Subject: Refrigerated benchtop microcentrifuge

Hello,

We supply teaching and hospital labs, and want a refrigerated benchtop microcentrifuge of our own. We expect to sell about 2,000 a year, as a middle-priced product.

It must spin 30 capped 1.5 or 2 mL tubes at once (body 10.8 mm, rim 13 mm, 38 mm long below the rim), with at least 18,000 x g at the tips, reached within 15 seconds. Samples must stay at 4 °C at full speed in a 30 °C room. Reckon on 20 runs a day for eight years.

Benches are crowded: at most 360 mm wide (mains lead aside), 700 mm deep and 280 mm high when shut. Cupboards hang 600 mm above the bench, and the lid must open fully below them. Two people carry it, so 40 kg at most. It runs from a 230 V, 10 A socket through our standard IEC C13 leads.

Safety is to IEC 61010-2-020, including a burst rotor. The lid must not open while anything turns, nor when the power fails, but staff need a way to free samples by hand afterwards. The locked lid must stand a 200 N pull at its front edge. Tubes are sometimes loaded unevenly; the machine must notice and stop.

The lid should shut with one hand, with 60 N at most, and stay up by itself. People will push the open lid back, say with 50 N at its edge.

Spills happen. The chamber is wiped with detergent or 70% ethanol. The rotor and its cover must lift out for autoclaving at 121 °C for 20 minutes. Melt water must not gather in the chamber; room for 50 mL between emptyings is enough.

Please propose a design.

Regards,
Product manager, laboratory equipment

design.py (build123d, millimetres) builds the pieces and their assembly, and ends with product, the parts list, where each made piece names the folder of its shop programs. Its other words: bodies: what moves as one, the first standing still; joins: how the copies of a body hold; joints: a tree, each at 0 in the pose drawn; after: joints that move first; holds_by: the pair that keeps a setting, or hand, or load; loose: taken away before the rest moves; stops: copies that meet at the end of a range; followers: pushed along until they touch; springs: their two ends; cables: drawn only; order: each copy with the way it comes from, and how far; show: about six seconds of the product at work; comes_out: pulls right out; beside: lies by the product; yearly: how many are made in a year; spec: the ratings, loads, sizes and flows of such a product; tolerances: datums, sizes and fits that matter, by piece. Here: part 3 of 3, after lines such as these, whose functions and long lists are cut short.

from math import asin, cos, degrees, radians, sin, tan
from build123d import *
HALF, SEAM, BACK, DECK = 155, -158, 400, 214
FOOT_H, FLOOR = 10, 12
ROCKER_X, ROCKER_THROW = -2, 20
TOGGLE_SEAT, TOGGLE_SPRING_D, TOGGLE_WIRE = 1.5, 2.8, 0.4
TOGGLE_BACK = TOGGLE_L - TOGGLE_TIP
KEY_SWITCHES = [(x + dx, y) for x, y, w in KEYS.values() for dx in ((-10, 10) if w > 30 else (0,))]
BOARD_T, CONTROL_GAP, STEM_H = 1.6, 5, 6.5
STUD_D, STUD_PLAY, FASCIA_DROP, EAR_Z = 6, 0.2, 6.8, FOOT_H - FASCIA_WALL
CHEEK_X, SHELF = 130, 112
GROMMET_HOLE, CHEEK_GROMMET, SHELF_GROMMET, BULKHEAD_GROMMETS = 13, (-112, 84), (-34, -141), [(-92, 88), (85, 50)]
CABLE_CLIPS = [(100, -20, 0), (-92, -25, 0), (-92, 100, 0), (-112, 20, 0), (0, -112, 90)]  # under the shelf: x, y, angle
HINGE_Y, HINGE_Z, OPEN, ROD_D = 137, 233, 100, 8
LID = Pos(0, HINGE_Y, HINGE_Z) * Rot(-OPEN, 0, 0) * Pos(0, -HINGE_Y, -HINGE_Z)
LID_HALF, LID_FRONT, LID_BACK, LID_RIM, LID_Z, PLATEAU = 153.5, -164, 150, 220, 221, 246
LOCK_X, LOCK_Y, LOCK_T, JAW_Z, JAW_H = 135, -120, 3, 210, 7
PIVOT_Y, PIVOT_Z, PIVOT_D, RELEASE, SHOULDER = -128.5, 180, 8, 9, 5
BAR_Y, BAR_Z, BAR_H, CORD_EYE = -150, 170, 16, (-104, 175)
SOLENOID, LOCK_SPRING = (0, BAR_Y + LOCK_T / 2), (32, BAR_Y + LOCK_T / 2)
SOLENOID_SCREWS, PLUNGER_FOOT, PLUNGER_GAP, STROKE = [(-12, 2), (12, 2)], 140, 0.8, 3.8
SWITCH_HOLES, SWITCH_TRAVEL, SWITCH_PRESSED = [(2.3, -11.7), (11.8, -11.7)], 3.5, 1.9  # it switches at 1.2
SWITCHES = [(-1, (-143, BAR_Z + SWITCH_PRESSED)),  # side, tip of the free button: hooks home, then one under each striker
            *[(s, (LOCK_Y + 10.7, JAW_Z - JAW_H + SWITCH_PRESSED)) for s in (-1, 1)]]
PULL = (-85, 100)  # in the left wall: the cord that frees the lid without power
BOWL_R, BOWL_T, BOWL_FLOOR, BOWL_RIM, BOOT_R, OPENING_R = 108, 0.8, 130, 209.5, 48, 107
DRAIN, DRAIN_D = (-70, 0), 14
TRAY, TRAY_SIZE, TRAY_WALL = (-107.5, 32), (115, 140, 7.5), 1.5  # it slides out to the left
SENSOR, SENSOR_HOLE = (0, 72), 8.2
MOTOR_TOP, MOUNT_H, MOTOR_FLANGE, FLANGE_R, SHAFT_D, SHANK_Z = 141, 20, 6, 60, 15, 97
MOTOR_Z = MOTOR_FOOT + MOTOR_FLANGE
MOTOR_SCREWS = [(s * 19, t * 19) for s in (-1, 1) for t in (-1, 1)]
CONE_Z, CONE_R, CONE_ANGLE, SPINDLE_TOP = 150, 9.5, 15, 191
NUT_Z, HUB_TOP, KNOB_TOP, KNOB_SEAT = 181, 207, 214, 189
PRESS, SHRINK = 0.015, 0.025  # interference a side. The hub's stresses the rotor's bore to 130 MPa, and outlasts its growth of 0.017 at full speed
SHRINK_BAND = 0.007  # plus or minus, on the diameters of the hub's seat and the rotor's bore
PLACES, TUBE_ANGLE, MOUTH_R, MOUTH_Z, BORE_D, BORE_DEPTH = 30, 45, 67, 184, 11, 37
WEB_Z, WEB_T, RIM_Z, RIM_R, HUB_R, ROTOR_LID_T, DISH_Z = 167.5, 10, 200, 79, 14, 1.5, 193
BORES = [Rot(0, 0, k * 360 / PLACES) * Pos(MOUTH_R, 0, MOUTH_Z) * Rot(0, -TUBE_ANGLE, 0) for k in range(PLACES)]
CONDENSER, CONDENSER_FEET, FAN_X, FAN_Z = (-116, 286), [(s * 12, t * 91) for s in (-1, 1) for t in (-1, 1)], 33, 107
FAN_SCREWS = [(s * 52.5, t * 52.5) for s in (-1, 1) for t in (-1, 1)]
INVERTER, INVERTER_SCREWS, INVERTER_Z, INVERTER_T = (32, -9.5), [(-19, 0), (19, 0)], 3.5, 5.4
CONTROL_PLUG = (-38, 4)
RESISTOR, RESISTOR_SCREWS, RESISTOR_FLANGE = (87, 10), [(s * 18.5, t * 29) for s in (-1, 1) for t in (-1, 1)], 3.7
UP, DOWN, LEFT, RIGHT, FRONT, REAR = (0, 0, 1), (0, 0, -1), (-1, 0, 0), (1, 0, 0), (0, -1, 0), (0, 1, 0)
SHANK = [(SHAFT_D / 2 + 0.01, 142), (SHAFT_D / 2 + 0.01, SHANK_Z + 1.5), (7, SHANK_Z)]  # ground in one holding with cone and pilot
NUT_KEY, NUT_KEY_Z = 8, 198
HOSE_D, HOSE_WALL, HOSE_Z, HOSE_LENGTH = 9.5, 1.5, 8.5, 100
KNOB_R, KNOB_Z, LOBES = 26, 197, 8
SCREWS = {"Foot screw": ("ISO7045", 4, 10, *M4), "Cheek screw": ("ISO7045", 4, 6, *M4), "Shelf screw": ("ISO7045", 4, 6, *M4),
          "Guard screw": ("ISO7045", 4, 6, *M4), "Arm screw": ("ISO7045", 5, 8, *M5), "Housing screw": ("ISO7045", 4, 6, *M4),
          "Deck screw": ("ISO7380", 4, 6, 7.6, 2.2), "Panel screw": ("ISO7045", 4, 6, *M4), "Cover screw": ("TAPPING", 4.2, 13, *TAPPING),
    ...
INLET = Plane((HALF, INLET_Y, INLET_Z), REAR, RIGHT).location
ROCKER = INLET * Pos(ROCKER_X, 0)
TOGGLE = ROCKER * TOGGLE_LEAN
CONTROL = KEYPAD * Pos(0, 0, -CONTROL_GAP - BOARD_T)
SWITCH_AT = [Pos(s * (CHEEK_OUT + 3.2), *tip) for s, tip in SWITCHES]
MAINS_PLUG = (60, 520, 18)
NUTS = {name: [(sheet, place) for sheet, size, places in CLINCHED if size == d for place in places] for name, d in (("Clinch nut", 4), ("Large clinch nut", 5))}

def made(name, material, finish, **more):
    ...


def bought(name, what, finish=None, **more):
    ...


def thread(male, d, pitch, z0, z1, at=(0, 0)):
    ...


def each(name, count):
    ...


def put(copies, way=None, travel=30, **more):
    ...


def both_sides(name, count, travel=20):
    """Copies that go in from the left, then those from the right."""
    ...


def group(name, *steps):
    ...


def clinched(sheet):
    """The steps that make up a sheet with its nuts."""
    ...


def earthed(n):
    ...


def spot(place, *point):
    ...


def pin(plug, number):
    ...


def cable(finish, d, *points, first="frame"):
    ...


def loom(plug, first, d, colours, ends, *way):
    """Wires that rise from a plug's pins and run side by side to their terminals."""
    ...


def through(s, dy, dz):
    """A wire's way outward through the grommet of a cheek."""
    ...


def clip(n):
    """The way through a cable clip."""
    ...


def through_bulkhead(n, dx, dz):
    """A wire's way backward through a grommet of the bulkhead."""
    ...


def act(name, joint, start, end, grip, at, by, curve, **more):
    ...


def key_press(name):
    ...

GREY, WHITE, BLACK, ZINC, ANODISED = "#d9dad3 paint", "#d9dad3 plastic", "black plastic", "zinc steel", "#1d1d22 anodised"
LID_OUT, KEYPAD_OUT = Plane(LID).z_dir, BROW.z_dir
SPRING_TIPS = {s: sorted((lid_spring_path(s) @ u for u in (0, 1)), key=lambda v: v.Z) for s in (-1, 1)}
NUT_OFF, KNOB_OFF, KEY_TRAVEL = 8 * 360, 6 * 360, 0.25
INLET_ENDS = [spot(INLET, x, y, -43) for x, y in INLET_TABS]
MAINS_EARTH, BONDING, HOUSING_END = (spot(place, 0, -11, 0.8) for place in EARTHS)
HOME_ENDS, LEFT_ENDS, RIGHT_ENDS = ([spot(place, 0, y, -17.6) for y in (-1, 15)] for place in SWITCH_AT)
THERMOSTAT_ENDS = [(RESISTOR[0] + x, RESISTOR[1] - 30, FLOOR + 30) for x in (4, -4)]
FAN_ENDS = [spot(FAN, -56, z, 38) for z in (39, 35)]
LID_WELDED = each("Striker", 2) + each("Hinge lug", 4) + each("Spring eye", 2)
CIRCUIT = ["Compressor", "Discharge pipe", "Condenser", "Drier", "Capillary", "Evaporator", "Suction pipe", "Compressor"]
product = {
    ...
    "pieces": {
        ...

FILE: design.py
        **made("Left lid spring", "spring steel", ZINC), **made("Right lid spring", "spring steel", ZINC),
        **made("Lid plate", "steel DC01", GREY), **made("Striker", "stainless spring steel 301", "stainless steel"),
        **made("Hinge lug", "mild steel S235", GREY), **made("Lid stop", "mild steel S235", GREY), **made("Spring eye", "mild steel S235", GREY),
        **made("Liner", "ABS", "#e9e9da plastic"), **made("Lid foam", "foam", "grey plastic"), **made("Window ring", "rubber EPDM", "black rubber"),
        **made("Lid shell", "ABS V0", WHITE), **made("Sight glass", "PC", "clear"),
        **made("Rotor", "aluminium 7075-T6", ANODISED),
        **made("Hub", "stainless steel 303", "stainless steel", threads=[thread(True, 24, 1.5, HUB_TOP, 197)]),
        **made("Rotor nut", "stainless steel 303", "stainless steel", threads=[thread(False, 8, 1.25, NUT_Z, 194)]),
        **made("Nut retainer", "stainless steel 303", "stainless steel"), **made("Rotor lid", "aluminium 5052-H32", ANODISED),
        **made("Knob insert", "brass C360", "brass", threads=[thread(False, 24, 1.5, 199, 206.5)]),
        **made("Knob", "PPSU", BLACK), **made("Knob mark", "PPSU", WHITE),
        **{name: {"bought": f"{std} {'M' * (std != 'TAPPING')}{d}x{length}", "finish": ZINC} for name, (std, d, length, *_) in SCREWS.items()},
        **bought("Motor cover screw", "ISO7045 M4x10", "stainless steel"),
        **bought("Earth stud", "STUD M4x10"), **bought("Earth nut", "ISO4032 M4"), **bought("Clinch nut", "CLINCH M4"), **bought("Large clinch nut", "CLINCH M5"),
        **bought("Keypad standoff", "STANDOFF M3x6"), **bought("Base standoff", "STANDOFF M3x10"),
        **bought("Sensor nut", "ISO4035 M8"), **bought("Pivot nut", "ISO7040 M6"), **bought("Rod clip", "DIN6799 6"),
        **bought("Friction washer", "nylon washer 8.4 x 16 x 0.8", "white plastic", material="PA6"),
        **bought("Wave washer", "wave spring washer 8.4 x 16, 75 N at 0.7", "stainless steel", material="stainless spring steel 301", flexible=True),
        **bought("Fascia stud", "self-tapping shoulder screw 4.2 x 11, shoulder 6 x 2.2", ZINC, threads=[thread(True, 4.2, -1.4, 0, -11)]),
        **bought("Cover stud", "self-tapping shoulder screw 4.2 x 11, shoulder 6 x 1.7", ZINC, threads=[thread(True, 4.2, -1.4, 0, -11)]),
        **bought("Seam tape", "self-adhesive closed-cell EPDM sponge tape 5 x 1.5", "black rubber", material="foam"),
        **bought("Feed lagging", "slit closed-cell pipe insulation 6 x 6", "black rubber", material="foam"),
        **bought("Suction lagging", "slit closed-cell pipe insulation 8 x 6", "black rubber", material="foam"),
        **bought("Rotor key", "T-handle hex key 8 x 100", "blackened steel", grams=75),
        **bought("Rotor seal", "silicone sponge O-ring 146.4 x 2.5", "black rubber", material="foam"),
        **bought("Hub seal", "silicone O-ring 21.2 x 1.8", "black rubber", material="silicone"),
        **bought("Neck seal", "silicone O-ring 29 x 1", "black rubber", material="silicone"),
        **bought("Knob circlip", "circlip DIN 471 29x1.5", "stainless steel", material="stainless spring steel 301", flexible=True),
        **bought("Pivot screw", "shoulder screw 8 x 5, M6 x 11", "stainless steel", threads=[thread(True, 6, 1, 0, -11)]),
        **bought("Grommet", "rubber grommet 10 for a hole of 13", "black rubber", material="rubber"),
        **bought("Cable clip", "self-adhesive cable clip 9", "white plastic", material="PA6"),
        **bought("Air baffle", "self-adhesive foam tape 10 x 18, four lengths", "black rubber", material="foam"),
        **bought("Foot", "screw-on rubber foot 30 x 10", "#c9c3a4 rubber", material="rubber"),
        **bought("Motor mount", "rubber buffer 20 x 20 with two M6 steel nuts", "black rubber", grams=16,
                 threads=[thread(False, 6, 1, 0, 6), thread(False, 6, 1, MOUNT_H, MOUNT_H - 6)]),
        # Motor, condenser and display come from their suppliers in these sizes, not from a catalogue
        **bought("Motor", MOTOR := "finned three-phase induction motor 230 V 400 W, 17000 rpm, 1.3 Nm and 900 W for run-up, with hollow shaft 15 H6, two Hall speed sensors and thermal cut-out",
                 "aluminium", grams=3400, threads=[thread(False, 4, 0.7, MOTOR_TOP, MOTOR_TOP - 10, at) for at in MOTOR_SCREWS]
                 + [thread(False, 3, 0.5, MOTOR_Z, MOTOR_Z - MOTOR_FLANGE, (x, -52)) for x in (-9, 9)]),
        **bought("Motor shaft", MOTOR, "steel"),
        **bought("Imbalance sensor", "vibration sensor 5 V, normally closed", BLACK, grams=6),
        **bought("Temperature sensor", "NTC thermistor probe 10k, M8, with sealing ring", "stainless steel", grams=8, threads=[thread(True, 8, 1.25, 0, -22)]),
        **bought("Compressor", "hermetic compressor 230 V 250 W, R134a, with starter, overload cut-out and grommets", "black paint", grams=8200),
        **bought("Condenser", "finned copper-tube condenser 170 x 188 x 40 with fan shroud", "aluminium", material="copper", grams=1300,  # its fins are aluminium
                 threads=[{"male": False, "d": 4, "pitch": 0.7, "from": [FAN_X, y, FAN_Z + z], "to": [FAN_X - 12, y, FAN_Z + z]} for y, z in FAN_SCREWS]),
        **bought("Fan", "axial fan 120 x 38, 230 V 18 W", BLACK, grams=520), **bought("Bay fan", "axial fan 80 x 25, 230 V 14 W", BLACK, grams=260),
        **bought("Drier", "copper filter drier 16 x 51", "copper", material="copper"),
        **bought("Capillary", "coiled copper capillary 2 x 0.8, 1.1 m", "copper", material="copper"),
        **bought("Solenoid", LOCK := "push solenoid 230 V for pulses of 0.3 s, 5 mm stroke, 70 N, with rectifier and thermal fuse", ZINC, grams=380,
                 threads=[thread(False, 4, 0.7, 0, 8, at) for at in SOLENOID_SCREWS]),
        **bought("Plunger", LOCK, "stainless steel", material="stainless steel 430"),
        **bought("Lock switch", SWITCH := "sealed IP67 long-overtravel subminiature microswitch 24 V 1 A", BLACK, grams=2), **bought("Switch button", SWITCH, "red plastic", grams=0.1),
        **bought("Release plug", "snap-in hole plug 10 with cord eye, its flat rim notched for a screwdriver", BLACK, material="PA6"),
        **bought("Brake resistor", "aluminium-housed resistor 330 ohm 150 W with 120 C thermostat", "aluminium", grams=180),
        **bought("Inverter module", "three-phase IGBT module STGIPS14K60, 600 V 14 A, with over-current shutdown", BLACK, grams=13),
        **bought("Heat sink", "finned heat sink 54 x 38 x 46", "aluminium", material="aluminium 6063-T5", threads=[thread(False, 3, 0.5, 0, 7, at) for at in INVERTER_SCREWS]),
        **bought("Earth tag", "ring terminal M4", "brass", material="brass C260"), **bought("Toothed washer", "toothed lock washer DIN 6798 M4", ZINC),
        **bought("Mount washer", "toothed lock washer DIN 6798 M6", ZINC),
        **bought("Key switch", TACT := "tactile switch 6 x 6 x 6.5, 2.6 N", BLACK, grams=0.2), **bought("Key stem", TACT, BLACK, grams=0.05),
        **bought("Display", "serial LCD module 5 V, 102 x 17, with backlight", "#5d6658 plastic", grams=18),
        **bought("Mains inlet", MAINS := "snap-in IEC C14 inlet 250 V 10 A with two-pole switch (its spring 1.5 N/mm, free length 11), two T6.3A fuses and filter", BLACK, grams=70),
        **bought("Rocker", MAINS, BLACK, grams=2), **bought("Rocker plunger", MAINS, "white plastic", material="acetal (POM)"),
        **bought("Rocker spring", MAINS, "stainless steel", material="stainless spring steel 301", grams=0.1),
        **bought("Cord connector", "IEC C13 connector 250 V 10 A of the mains cord", "grey plastic", material="PVC"),
        **bought("Mains plug", "mains plug CEE 7/7 250 V 16 A", "grey plastic", material="PVC"),
        **bought("Tube", "microcentrifuge tube 1.5 mL", "clear", material="PP medical", grams=2.5, prop=True),
    },
    "bodies": {
        "frame": ["Base-1"],  # motor and compressor rock on their rubber, and the hinge rod turns freely in lid and arms alike
        "lid": ["Lid plate-1", "Lid shell-1", "Liner-1", "Lid foam-1", "Window ring-1", "Sight glass-1", "Hinge rod-1", *each("Rod clip", 2), *LID_WELDED, *each("Lid stop", 2), *each("Lid screw", 4),
                *each("Friction washer", 4), *each("Wave washer", 4)],
        "bail": ["Lock bail-1"], "plunger": ["Plunger-1"], "home button": ["Switch button-1"], "left button": ["Switch button-2"], "right button": ["Switch button-3"], "rocker": ["Rocker-1"],
        "rocker plunger": ["Rocker plunger-1"],
        "spindle": ["Motor shaft-1", "Spindle-1", "Slinger-1"], "rotor": ["Rotor-1", "Hub-1", "Nut retainer-1", "Rotor seal-1", "Hub seal-1"], "nut": ["Rotor nut-1"],
        "knob": ["Knob insert-1", "Knob-1", "Knob mark-1", "Neck seal-1", "Knob circlip-1"], "rotor lid": ["Rotor lid-1"], "tube 1": ["Tube-1"], "tube 2": ["Tube-2"], "tray": ["Drip tray-1"],
        **{f"key {n}": [stem] for n, stem in enumerate(each("Key stem", len(KEY_SWITCHES)), 1)},
    },

    "joins": [
        *[[f"{name}-{k}", sheet + "-1", "press"] for name in NUTS for k, (sheet, _) in enumerate(NUTS[name], 1)],
        *[[post, "Base-1", "press"] for post in each("Base standoff", 8) + each("Earth stud", 2)], ["Earth stud-3", "Housing-1", "press"],
        *[[post, "Keypad plate-1", "press"] for post in each("Keypad standoff", 4)],
        ["Keypad foil-1", "Keypad plate-1", "glue"], ["Keypad foil-1", "Display-1", "glue"], ["Keypad plate-1", "Fascia-1", "glue"], ["Display-1", "Control board-1", "solder"],
        ["Inverter module-1", "Drive board-1", "solder"], *[[key, "Control board-1", "solder"] for key in each("Key switch", len(KEY_SWITCHES))],
        ["Mains inlet-1", "Housing-1", "snap"], ["Release plug-1", "Housing-1", "snap"], ["Seam tape-1", "Fascia-1", "glue"],
        ["Cord connector-1", "Mains inlet-1", "press"],  # plugged in by hand
        *[[grommet, sheet, "snap"] for grommet, sheet in zip(each("Grommet", 5), ["Left cheek-1", "Right cheek-1"] + ["Shelf-1"] * 3)],
        *[[name, "Shelf-1", "glue"] for name in each("Cable clip", len(CABLE_CLIPS))], ["Air baffle-1", "Housing-1", "glue"],
        ["Evaporator-1", "Bowl-1", "solder"], ["Insulation-1", "Bowl-1", "overmould"], ["Drain-1", "Bowl-1", "glue"], ["Drain hose-1", "Drain-1", "press"],
        ["Boot-1", "Bowl-1", "snap"], ["Boot-1", "Motor-1", "snap"], ["Gasket-1", "Housing-1", "snap"],  # rubber, worked over an edge or into a groove
        *[[a + "-1", b + "-1", "solder"] for a, b in zip(CIRCUIT, CIRCUIT[1:])],  # brazed by torch, with a wet clamp on each tail to spare the foam
        ["Suction lagging-1", "Suction pipe-1", "glue"], ["Feed lagging-1", "Evaporator-1", "glue"],  # slits and ends are glued vapour-tight
        ["Spindle-1", "Motor shaft-1", "press"],  # the shaft's foot stands on the anvil, so the bearings take no load; the two are then balanced as one
        ["Hub-1", "Rotor-1", "press"],  # the chilled hub is shrunk into the warm rotor, which is then balanced
        ["Slinger-1", "Spindle-1", "press"],  # on a knurl that retaining compound seals
        ["Nut retainer-1", "Hub-1", "press"], ["Rotor seal-1", "Rotor-1", "glue"], ["Hub seal-1", "Hub-1", "snap"], ["Neck seal-1", "Knob insert-1", "press"],
        ["Knob-1", "Knob mark-1", "overmould"], ["Knob-1", "Knob insert-1", "overmould"], ["Knob circlip-1", "Knob insert-1", "snap"],
        *[[name, "Lid plate-1", "weld"] for name in LID_WELDED],  # TIG, inside the lid, the lugs lined up on a rod
        *[[lug, f"Lid stop-{k // 2 + 1}", "weld"] for k, lug in enumerate(each("Hinge lug", 4))],
        ["Liner-1", "Lid plate-1", "glue"], ["Lid foam-1", "Lid plate-1", "glue"], ["Window ring-1", "Lid plate-1", "snap"], ["Sight glass-1", "Lid shell-1", "glue"],
    ],
    "joints": [
        {"name": "solenoid", "type": "slide", "on": "frame", "moves": "plunger", "at": [*SOLENOID, BAR_Z], "axis": UP, "range": [0, STROKE]},
        {"name": "hooks", "type": "hinge", "on": "frame", "moves": "bail", "at": [0, PIVOT_Y, PIVOT_Z], "axis": LEFT, "range": [0, RELEASE]},
        {"name": "lid", "type": "hinge", "on": "frame", "moves": "lid", "at": [0, HINGE_Y, HINGE_Z], "axis": RIGHT, "range": [0, OPEN],  # 0 is open
         "holds_by": ["Friction washer-1", "Hinge arm-1"], "after": {"solenoid": STROKE}},  # only opening needs the solenoid: the lid latches by itself
        {"name": "home switch", "type": "slide", "on": "frame", "moves": "home button", "at": SWITCH_AT[0].position, "axis": UP, "range": [SWITCH_PRESSED - SWITCH_TRAVEL, SWITCH_PRESSED]},
        *[{"name": f"{name} switch", "type": "slide", "on": "frame", "moves": f"{name} button", "at": place.position, "axis": UP, "range": [-SWITCH_TRAVEL, 0]}
          for name, place in zip(("left", "right"), SWITCH_AT[1:])],
        {"name": "mains", "type": "hinge", "on": "frame", "moves": "rocker", "at": ROCKER.position, "axis": REAR, "range": [0, ROCKER_THROW], "holds_by": ["Rocker plunger-1", "Mains inlet-1"]},
        {"name": "toggle", "type": "slide", "on": "rocker", "moves": "rocker plunger", "at": spot(TOGGLE, 0, 0, TOGGLE_BACK), "axis": Plane(TOGGLE).z_dir, "range": [-0.5, 1]},
        {"name": "tray", "type": "slide", "on": "frame", "moves": "tray", "at": [*TRAY, 0], "axis": LEFT, "range": [0, 120], "loose": True},  # it lies on the bench, between the screw heads
        {"name": "spin", "type": "hinge", "on": "frame", "moves": "spindle", "at": [0, 0, MOTOR_TOP], "axis": UP},
        {"name": "rotor", "type": "slide", "on": "spindle", "moves": "rotor", "at": [0, 0, CONE_Z], "axis": UP, "range": [0, 75], "comes_out": True, "after": {"knob": KNOB_OFF, "nut": NUT_OFF}},
        {"name": "nut", "type": "screw", "on": "spindle", "moves": "nut", "at": [0, 0, NUT_Z], "axis": UP, "pitch": 1.25, "range": [0, NUT_OFF], "comes_out": True, "after": {"knob": KNOB_OFF},
         "holds_by": ["Rotor nut-1", "Hub-1"]},  # once off its thread it stays captive in the hub and leaves with the rotor
        {"name": "knob", "type": "screw", "on": "rotor", "moves": "knob", "at": [0, 0, HUB_TOP], "axis": UP, "pitch": 1.5, "range": [0, KNOB_OFF], "comes_out": True, "holds_by": ["Knob insert-1", "Rotor lid-1"]},
        {"name": "rotor lid", "type": "hinge", "on": "knob", "moves": "rotor lid", "at": [0, 0, DISH_Z], "axis": UP, "holds_by": ["Rotor lid-1", "Rotor-1"]},
        *[{"name": f"tube {k + 1}", "type": "slide", "on": "rotor", "moves": f"tube {k + 1}", "at": place.position, "axis": Plane(place).z_dir, "range": [0, 80],
           "comes_out": True, "after": {"knob": KNOB_OFF}} for k, place in enumerate(BORES[::PLACES // 2])],
        *[{"name": f"key {n}", "type": "slide", "on": "frame", "moves": f"key {n}", "at": spot(CONTROL, x, y, BOARD_T), "axis": -KEYPAD_OUT, "range": [0, KEY_TRAVEL]}
          for n, (x, y) in enumerate(KEY_SWITCHES, 1)],
    ],
    # The shut lid lies between gasket and hooks; leant on, it sinks 1 more, until the strikers land on the hooks
    "stops": [{"joint": "lid", "at": 0, "between": ["Lid stop-1", "Hinge arm-1"]}, {"joint": "lid", "at": OPEN, "between": ["Liner-1", "Gasket-1"]},
              {"joint": "hooks", "at": 0, "between": ["Lock bail-1", "Left cheek-1"]}, {"joint": "hooks", "at": RELEASE, "between": ["Lock bail-1", "Left cheek-1"]},
              *[{"joint": "mains", "at": end, "between": ["Rocker-1", "Mains inlet-1"]} for end in (0, ROCKER_THROW)]],
    "followers": [{"joint": "hooks", "between": ["Lock bail-1", "Plunger-1", "Striker-1"], "toward": -1},
                  {"joint": "home switch", "between": ["Switch button-1", "Lock bail-1"], "toward": 1},
                  {"joint": "left switch", "between": ["Switch button-2", "Striker-1"], "toward": 1},
                  {"joint": "right switch", "between": ["Switch button-3", "Striker-2"], "toward": 1},
                  {"joint": "toggle", "between": ["Rocker plunger-1", "Mains inlet-1"], "toward": -1},
                  {"joint": "rotor", "between": ["Nut retainer-1", "Rotor nut-1"], "toward": -1}],
    "springs": [{"copy": "Lock spring-1", "from": ["frame", [*LOCK_SPRING, SHELF]], "to": ["bail", [*LOCK_SPRING, BAR_Z]]},
                {"copy": "Rocker spring-1", "from": ["rocker plunger", spot(TOGGLE, 0, 0, TOGGLE_BACK)], "to": ["rocker", spot(TOGGLE, 0, 0, TOGGLE_SEAT)]},
                *[{"copy": f"{name} lid spring-1", "from": ["frame", SPRING_TIPS[s][0]], "to": ["lid", SPRING_TIPS[s][1]]} for name, s in (("Left", -1), ("Right", 1))]],
    "cables": [  # wires that run side by side are laced together; plugs and crimped terminals are left off
        cable("grey", 7, spot(INLET, 18, 0, 56), (275, 122, 40), (320, 175, 22), (272, 325, 6), (200, 480, 6), (145, 520, 14), Vector(MAINS_PLUG) + (55, 0, 0)),
        *loom("mains", 1, 2.4, "brown blue", INLET_ENDS[:2], (0, -78, 94), (75, -62, 100), *clip(0), (98, 55, 66)),
        cable("#9ab82a", 2.4, MAINS_EARTH, (95, 90, 26), (97, 98, 45), INLET_ENDS[2]),
        *[cable("#9ab82a", 2.4, BONDING, (66, 88, 26), *way) for way in (  # earth to housing, motor and compressor
            [(78, 108, 42), *through_bulkhead(1, 2, -2), (110, 158, 40), (140, 162, 28), HOUSING_END], [(64, 45, 60), (52, -32, 76), (32, -50, 80), (18, -47, 80)],
            [(72, 108, 42), *through_bulkhead(1, -2, -2), (76, 160, 38), (30, 180, 38), (-10, 215, 44), (-12, 257, 70)])],
        *loom("cooling", 1, 2.4, "brown blue", [(-18, 257, 85), (-6, 257, 85)], (-60, -66, 96), *clip(1), *clip(2), *through_bulkhead(0, -1, -1), (-62, 200, 88), (-47, 218, 86), (-24, 230, 85)),
        *[cable(colour, 1.6, end, (100, 90, 58 + k), *through_bulkhead(1, k, 2), (86, 168, 80 + k), (66, 194, 104 + k), (30, 205, 128 + k), (-10, 214, 140 + k), fan)  # both fans run whenever the mains is on
          for colour, end, fan, k in zip(("brown", "blue"), INLET_ENDS, FAN_ENDS, (2, -2))],
        *[cable(colour, 1.6, fan, (-40, 222, 146 + k), (-60, 196, 138 + k), (-60, 158, 104 + k), (-40, 150, 90 + k)) for colour, fan, k in zip(("brown", "blue"), FAN_ENDS, (2, -2))],
        *[cable(colour, d, *[pin(a, n) + (0, 0, z) for z in (0, 12, 32)], *[pin(b, n) + (0, 0, z) for z in (32, 12, 0)])
          for a, b, d, colours in (("drive", "feed", 2.4, ("brown", "blue")), ("speed", "order", 1.2, ("white", "black"))) for n, colour in enumerate(colours, 1)],
        *loom("motor", 1, 2.4, "black", [(x, -51, 84) for x in (0, 6, 12)], (70, -76, 84), (22, -68, 88)),
        *loom("brake", 1, 2, "red", [(RESISTOR[0], RESISTOR[1] - 60.5, FLOOR + 12)], (84, -62, 52)),
        *loom("brake", 2, 2, "red", [(RESISTOR[0], RESISTOR[1] + 60.5, FLOOR + 12)], (100, -50, 56), (98, 50, 44), (88, 76, 38)),
        *loom("solenoid", 1, 1.8, "brown blue", [(-20, SOLENOID[1] + y, 138) for y in (-3, 3)], *[(*SHELF_GROMMET, SHELF + z) for z in (-14, 0, 14)]),
        # One loop feeds the drive's relay: hooks home, left striker, right striker, the brake resistor's thermostat
        *loom("switches", 1, 1.2, "orange", HOME_ENDS[:1], (-114, -120, 78), *through(-1, -2, 0), (-143, -128, 104), (-138, -143, 128)),
        cable("orange", 1.2, HOME_ENDS[1], (-140, -122, 148), (-145, -114, 166), (-142, -110, 184), LEFT_ENDS[0]),
        cable("orange", 1.2, LEFT_ENDS[1], (-145, -95, 174), (-146, -106, 104), *through(-1, 1, 1)[::-1], (-70, -111, 92), *clip(4), (70, -111, 92),
              *through(1, -1, 1), (144, -112, 104), (145, -110, 172), (142, -110, 184), RIGHT_ENDS[0]),
        cable("orange", 1.2, RIGHT_ENDS[1], (143, -94, 174), (144, -104, 104), *through(1, 1, -1)[::-1], (114, -92, 84), (106, -45, 68), THERMOSTAT_ENDS[0]),
        *loom("switches", 2, 1.2, "orange", THERMOSTAT_ENDS[1:], (-70, -114, 90), *[p + (0, 2, 1) for p in clip(4)], (64, -90, 94), (80, -42, 68)),
        *loom("sensors", 1, 1.2, "white black", [(SENSOR[0] + x, SENSOR[1], BOWL_FLOOR - 22) for x in (-1.5, 1.5)], (-112, -40, 92), *clip(3), (-70, 64, 88), (-6, 72, 92)),
        *loom("sensors", 3, 1.2, "yellow black", [(x, -58, MOTOR_Z + 4) for x in (-2, 2)], (-60, -68, 62), (-8, -66, 48)),
        *loom("sensors", 5, 1.2, "red green black", [(x, -51, 74) for x in (-14, -11, -8)], (-60, -74, 74), (-18, -64, 72)),
        *loom("standstill", 1, 1.2, "red violet black", [(x, -51, 86) for x in (-14, -11, -8)], (-60, -84, 80), (-18, -66, 82)),
        *loom("control", 1, 1.1, "grey", [spot(CONTROL, CONTROL_PLUG[0] + 2 * k, CONTROL_PLUG[1], 0) for k in range(11)], (-40, -168, 72), (30, -169.5, 88), (34, -169.5, 110), (30, -169, 156)),
        cable("red", 1.5, (-LOCK_X - LOCK_T / 2, *CORD_EYE), (-140, -100, 150), (-141, -88, 112), (4.5 - HALF, *PULL), first="bail"),
    ],
    "spec": {
        "size": [None, None, 532], "grams": 34000, "volts": 230, "watts": 700, "rpm": 14000, "rcf": 20800, "range_c": [-9, 40],  # run-up draws twice these watts for 7 s
        "mates": [["Rotor-1", "tube 1.5 hole"]], "wetted": each("Tube", 2), "meets": ["water", "ethanol"],
        "work": [{"drive": "solenoid", "by": "motor", "out": "hooks", "travel": 8.5, "newtons": 700, "rated": 70}],
        "flows": [{"of": "water", "bar": 0, "in": [*DRAIN, BOWL_FLOOR], "out": [*DRAIN, HOSE_Z + 2], "bore": 3.5}],
        "acts": [
            act("mains switch", "mains", 0, ROCKER_THROW, "Rocker-1", spot(ROCKER, 0, -7, 6), ["Rocker spring-1", ["Rocker plunger-1", "Mains inlet-1"]],
                [[0, 40], [8, 33], [10, 11], [12, -8], [ROCKER_THROW, -16]]),
            key_press("open"),
            act("lift lid", "lid", OPEN - 5, 0, "Lid plate-1", spot(LID, 0, -145, LID_Z), ["Left lid spring-1", "Right lid spring-1", ["Friction washer-1", "Hinge arm-1"]],
                [[OPEN - 5, -0.3], [80, 0.8], [60, 1.3], [20, 0.3], [0, -0.8]]),
            act("lift", "rotor", 0, 75, "Hub-1", [12, 0, HUB_TOP - 4], [], [[0, 13], [75, 13]]),
            act("rotor fix", "nut", NUT_OFF, 0, "Rotor nut-1", [NUT_KEY / 2, 0, 203], [["Rotor nut-1", "Hub-1"]], [[NUT_OFF, 10], [30, 20], [0, 4000]], hold="Rotor-1"),
            act("tube from hole", "tube 1", 0, 80, "Tube-1", spot(BORES[0], 0, 6.5, 1.5), [["Tube-1", "Rotor-1"]], [[0, 0.05], [80, 0.03]], hold="Rotor-1"),
            act("rotor lid", "knob", KNOB_OFF, 0, "Knob-1", [KNOB_R - 2, 0, KNOB_TOP - 4], [["Rotor lid-1", "Rotor seal-1"], ["Knob insert-1", "Rotor lid-1"], ["Knob insert-1", "Hub seal-1"]],
                [[KNOB_OFF, 10], [1870, 10], [1500, 150], [60, 160], [0, 1000]], hold="Rotor-1"),
            act("lid latch", "lid", 0, OPEN, "Lid shell-1", spot(LID, 0, -150, 234.4), ["Left lid spring-1", "Right lid spring-1", "Lock spring-1", ["Liner-1", "Gasket-1"], ["Striker-1", "Lock bail-1"],
                ["Friction washer-1", "Hinge arm-1"]], [[0, 3.9], [60, 1.8], [97, 3.6], [99, 19], [OPEN, 45]]),
            key_press("start"),
        ],
    },
    "tolerances": {  # these two fits alone hold and drive the rotor
        **{name: {"datums": [[HUB_R + 2, 0, WEB_Z], seat], "features": [{"at": seat, "size": [-SHRINK_BAND, SHRINK_BAND], "ra": 0.8}]}
           for name, seat in (("Rotor", [HUB_R, 0, WEB_Z + WEB_T / 2]), ("Hub", [HUB_R + SHRINK, 0, WEB_Z + WEB_T / 2]))},
        "Spindle": {"features": [{"at": [SHANK[0][0], 0, (SHANK_Z + SHANK[0][1]) / 2], "size": "js5"}]},
    },
    "beside": ["Rotor key-1"],
    "order": [  # wiring, brazing and charging come between the chamber and the hood, and are no steps here
        *clinched("Base"), put(each("Base standoff", 8), DOWN), *earthed(1), *earthed(2), put(each("Foot", 4), DOWN), put(each("Foot screw", 4), DOWN),
        put("Brake resistor-1", UP), put(each("Resistor screw", 4), UP),
        group("inverter", put("Inverter module-1"), put("Heat sink-1", UP), put(each("Inverter screw", 2), DOWN)),
        group("drive board", put("Drive board-1"), put("@inverter", UP)), put("@drive board", UP), put("Power board-1", UP), put(each("Board screw", 8), UP),
        group("chassis", *clinched("Shelf"), put("Grommet-3", UP), put(each("Grommet", 5)[3:], REAR), put(each("Cable clip", len(CABLE_CLIPS)), DOWN),
              put("Bay fan-1", REAR), put(each("Bay fan screw", 4), REAR, 35),
              put(["Solenoid-1", "Plunger-1"], UP), put(each("Solenoid screw", 2), DOWN),
              group("left", *clinched("Left cheek"), put("Grommet-1", LEFT)), put("@left", LEFT, 40),
              group("right", *clinched("Right cheek"), put("Grommet-2", RIGHT)), put("@right", RIGHT, 40),
              *both_sides("Shelf screw", 4),
              put("Lock bail-1", FRONT, 60), *both_sides("Pivot screw", 2), put("Pivot nut-1", RIGHT, 12), put("Pivot nut-2", LEFT, 12), put("Lock spring-1", FRONT),
              *[step for n, (s, _) in enumerate(SWITCHES, 1) for step in (
                  put([f"Lock switch-{n}", f"Switch button-{n}"], (s, 0, 0)), put(each("Switch screw", 2 * n)[-2:], (s, 0, 0), 20))],
              *both_sides("Hinge arm", 2), *both_sides("Arm screw", 4)),
        put("@chassis", UP, 200), put(each("Cheek screw", 4), DOWN),
        group("chamber", put("Bowl-1"), put("Evaporator-1", DOWN, 90), put("Drain-1", DOWN), put("Temperature sensor-1", UP), put("Sensor nut-1", DOWN), put("Insulation-1", in_place="poured")),
        put("@chamber", UP, 160), put("Guard-1", UP, 110), *both_sides("Guard screw", 4), put("Drain hose-1", DOWN, 110),
        put("Capillary-1", REAR, 60), put("Suction pipe-1", REAR, 20),
        group("condenser", put("Condenser-1"), put("Drier-1", FRONT, 12), put("Discharge pipe-1", FRONT, 12), put("Fan-1", RIGHT), put(each("Fan screw", 4), RIGHT, 50)),
        put("@condenser", path=[(0, 6.5, 0), (0, 0, 230)]), put(each("Condenser screw", 4), UP, 12),
        put("Compressor-1", path=[(0, 12, 0), (0, 0, 25), (0, 12, 0), (0, 0, 200)]), put(each("Compressor screw", 4), UP),
        put("Feed lagging-1", in_place="opened"), put("Suction lagging-1", in_place="opened"),
        group("drive", put(["Motor-1", "Motor shaft-1"]), put("Spindle-1", UP, 50), put("Slinger-1", UP, 50), put("Imbalance sensor-1", FRONT), put(each("Imbalance screw", 2), UP, 15),
              put(each("Motor mount", 3), DOWN), put(each("Mount washer", 6)[3:], UP), put(each("Motor screw", 3), UP),
              put("Motor plate-1", DOWN), put(each("Mount washer", 6)[:3], DOWN), put(each("Mount screw", 3), DOWN)),
        put("@drive", DOWN, 195), put(each("Hatch screw", 4), DOWN), put("Boot-1", UP, 90), put("Motor cover-1", UP, 60), put(each("Motor cover screw", 4), UP),
        group("hood", *clinched("Housing"), *earthed(3), put("Air baffle-1", RIGHT)),
        put("@hood", UP, 240), put(each("Housing screw", 6), DOWN), put(each("Deck screw", 4), UP),
        put(["Mains inlet-1", "Rocker-1", "Rocker plunger-1", "Rocker spring-1"], RIGHT, 45), put("Release plug-1", LEFT), put("Gasket-1", UP),
        group("keypad", put("Keypad plate-1"), put(each("Keypad standoff", 4), KEYPAD_OUT), put("Keypad foil-1", KEYPAD_OUT),
              group("control", put("Control board-1"), put("Display-1", KEYPAD_OUT),
                    *[put([f"Key switch-{n + 1}", f"Key stem-{n + 1}"], KEYPAD_OUT) for n in range(len(KEY_SWITCHES))]),
              put("@control", -KEYPAD_OUT), put(each("Control board screw", 4), -KEYPAD_OUT)),
        group("front", put("Fascia-1"), put("@keypad", KEYPAD_OUT), put("Seam tape-1", UP), put(each("Fascia stud", 2), REAR, 15)),
        put("@front", path=[(0, 0, -FASCIA_DROP), (0, -40, 0)]), put(each("Fascia screw", 3), DOWN),
        put(["Left lid spring-1", "Right lid spring-1"], UP),  # they are wound up as their legs go into the lid's eyes
        group("lid", put("Lid plate-1"), put(LID_WELDED, LID_OUT), put(each("Lid stop", 2), LID_OUT),
              put("Liner-1", -LID_OUT), put("Window ring-1", -LID_OUT), put("Lid foam-1", LID_OUT)),
        put("@lid", path=[Plane(LID).y_dir * -10, (0, 0, 50)]), *[put(each(name, 4), -Plane(LID).y_dir) for name in ("Friction washer", "Wave washer")],
        put("Hinge rod-1", RIGHT, 310), put(each("Rod clip", 2), REAR, 15),
        put("Lid shell-1", path=[LID_OUT * 24, (0, 30, 0)]), put(each("Lid screw", 4), -LID_OUT), put("Sight glass-1", LID_OUT, 35),
        group("cover", put("Rear cover-1"), put(each("Cover stud", 2), DOWN)), put("@cover", path=[(0, 22, 0), (0, 0, 30)]), put(each("Cover screw", 2), DOWN, 15),
        put("Back panel-1", path=[(0, 0, -2), (0, 30, 0)]), put(each("Toothed washer", 6)[3:], REAR), put(each("Panel screw", 3), REAR),
        group("rotor", put("Rotor-1"), put("Hub-1", DOWN, 60), put("Rotor nut-1", UP), put("Nut retainer-1", UP), put("Rotor seal-1", UP), put("Hub seal-1", UP)), put("@rotor", UP, 80),
        *[put(f"Tube-{k + 1}", Plane(place).z_dir, 42) for k, place in enumerate(BORES[::PLACES // 2])],
        group("rotor lid", put("Knob insert-1"), put("Knob-1", UP), put("Knob mark-1", UP), put("Neck seal-1", DOWN), put("Rotor lid-1", DOWN), put("Knob circlip-1", DOWN)), put("@rotor lid", UP, 40),  # the knob is moulded on
        put("Cord connector-1", RIGHT), put("Mains plug-1", UP), put("Drip tray-1", LEFT, 120), put("Rotor key-1", UP),
    ],
    "show": [{"move": {"lid": OPEN}, "seconds": 1.5}, {"move": {"spin": 1440}, "seconds": 1.5, "steady": True}, {"move": {"solenoid": STROKE}, "seconds": 0.3},
             {"move": {"lid": 0}, "seconds": 1.5}, {"move": {"solenoid": 0}, "seconds": 0.2}, {"move": {"knob": KNOB_OFF}, "seconds": 1.5}],
}
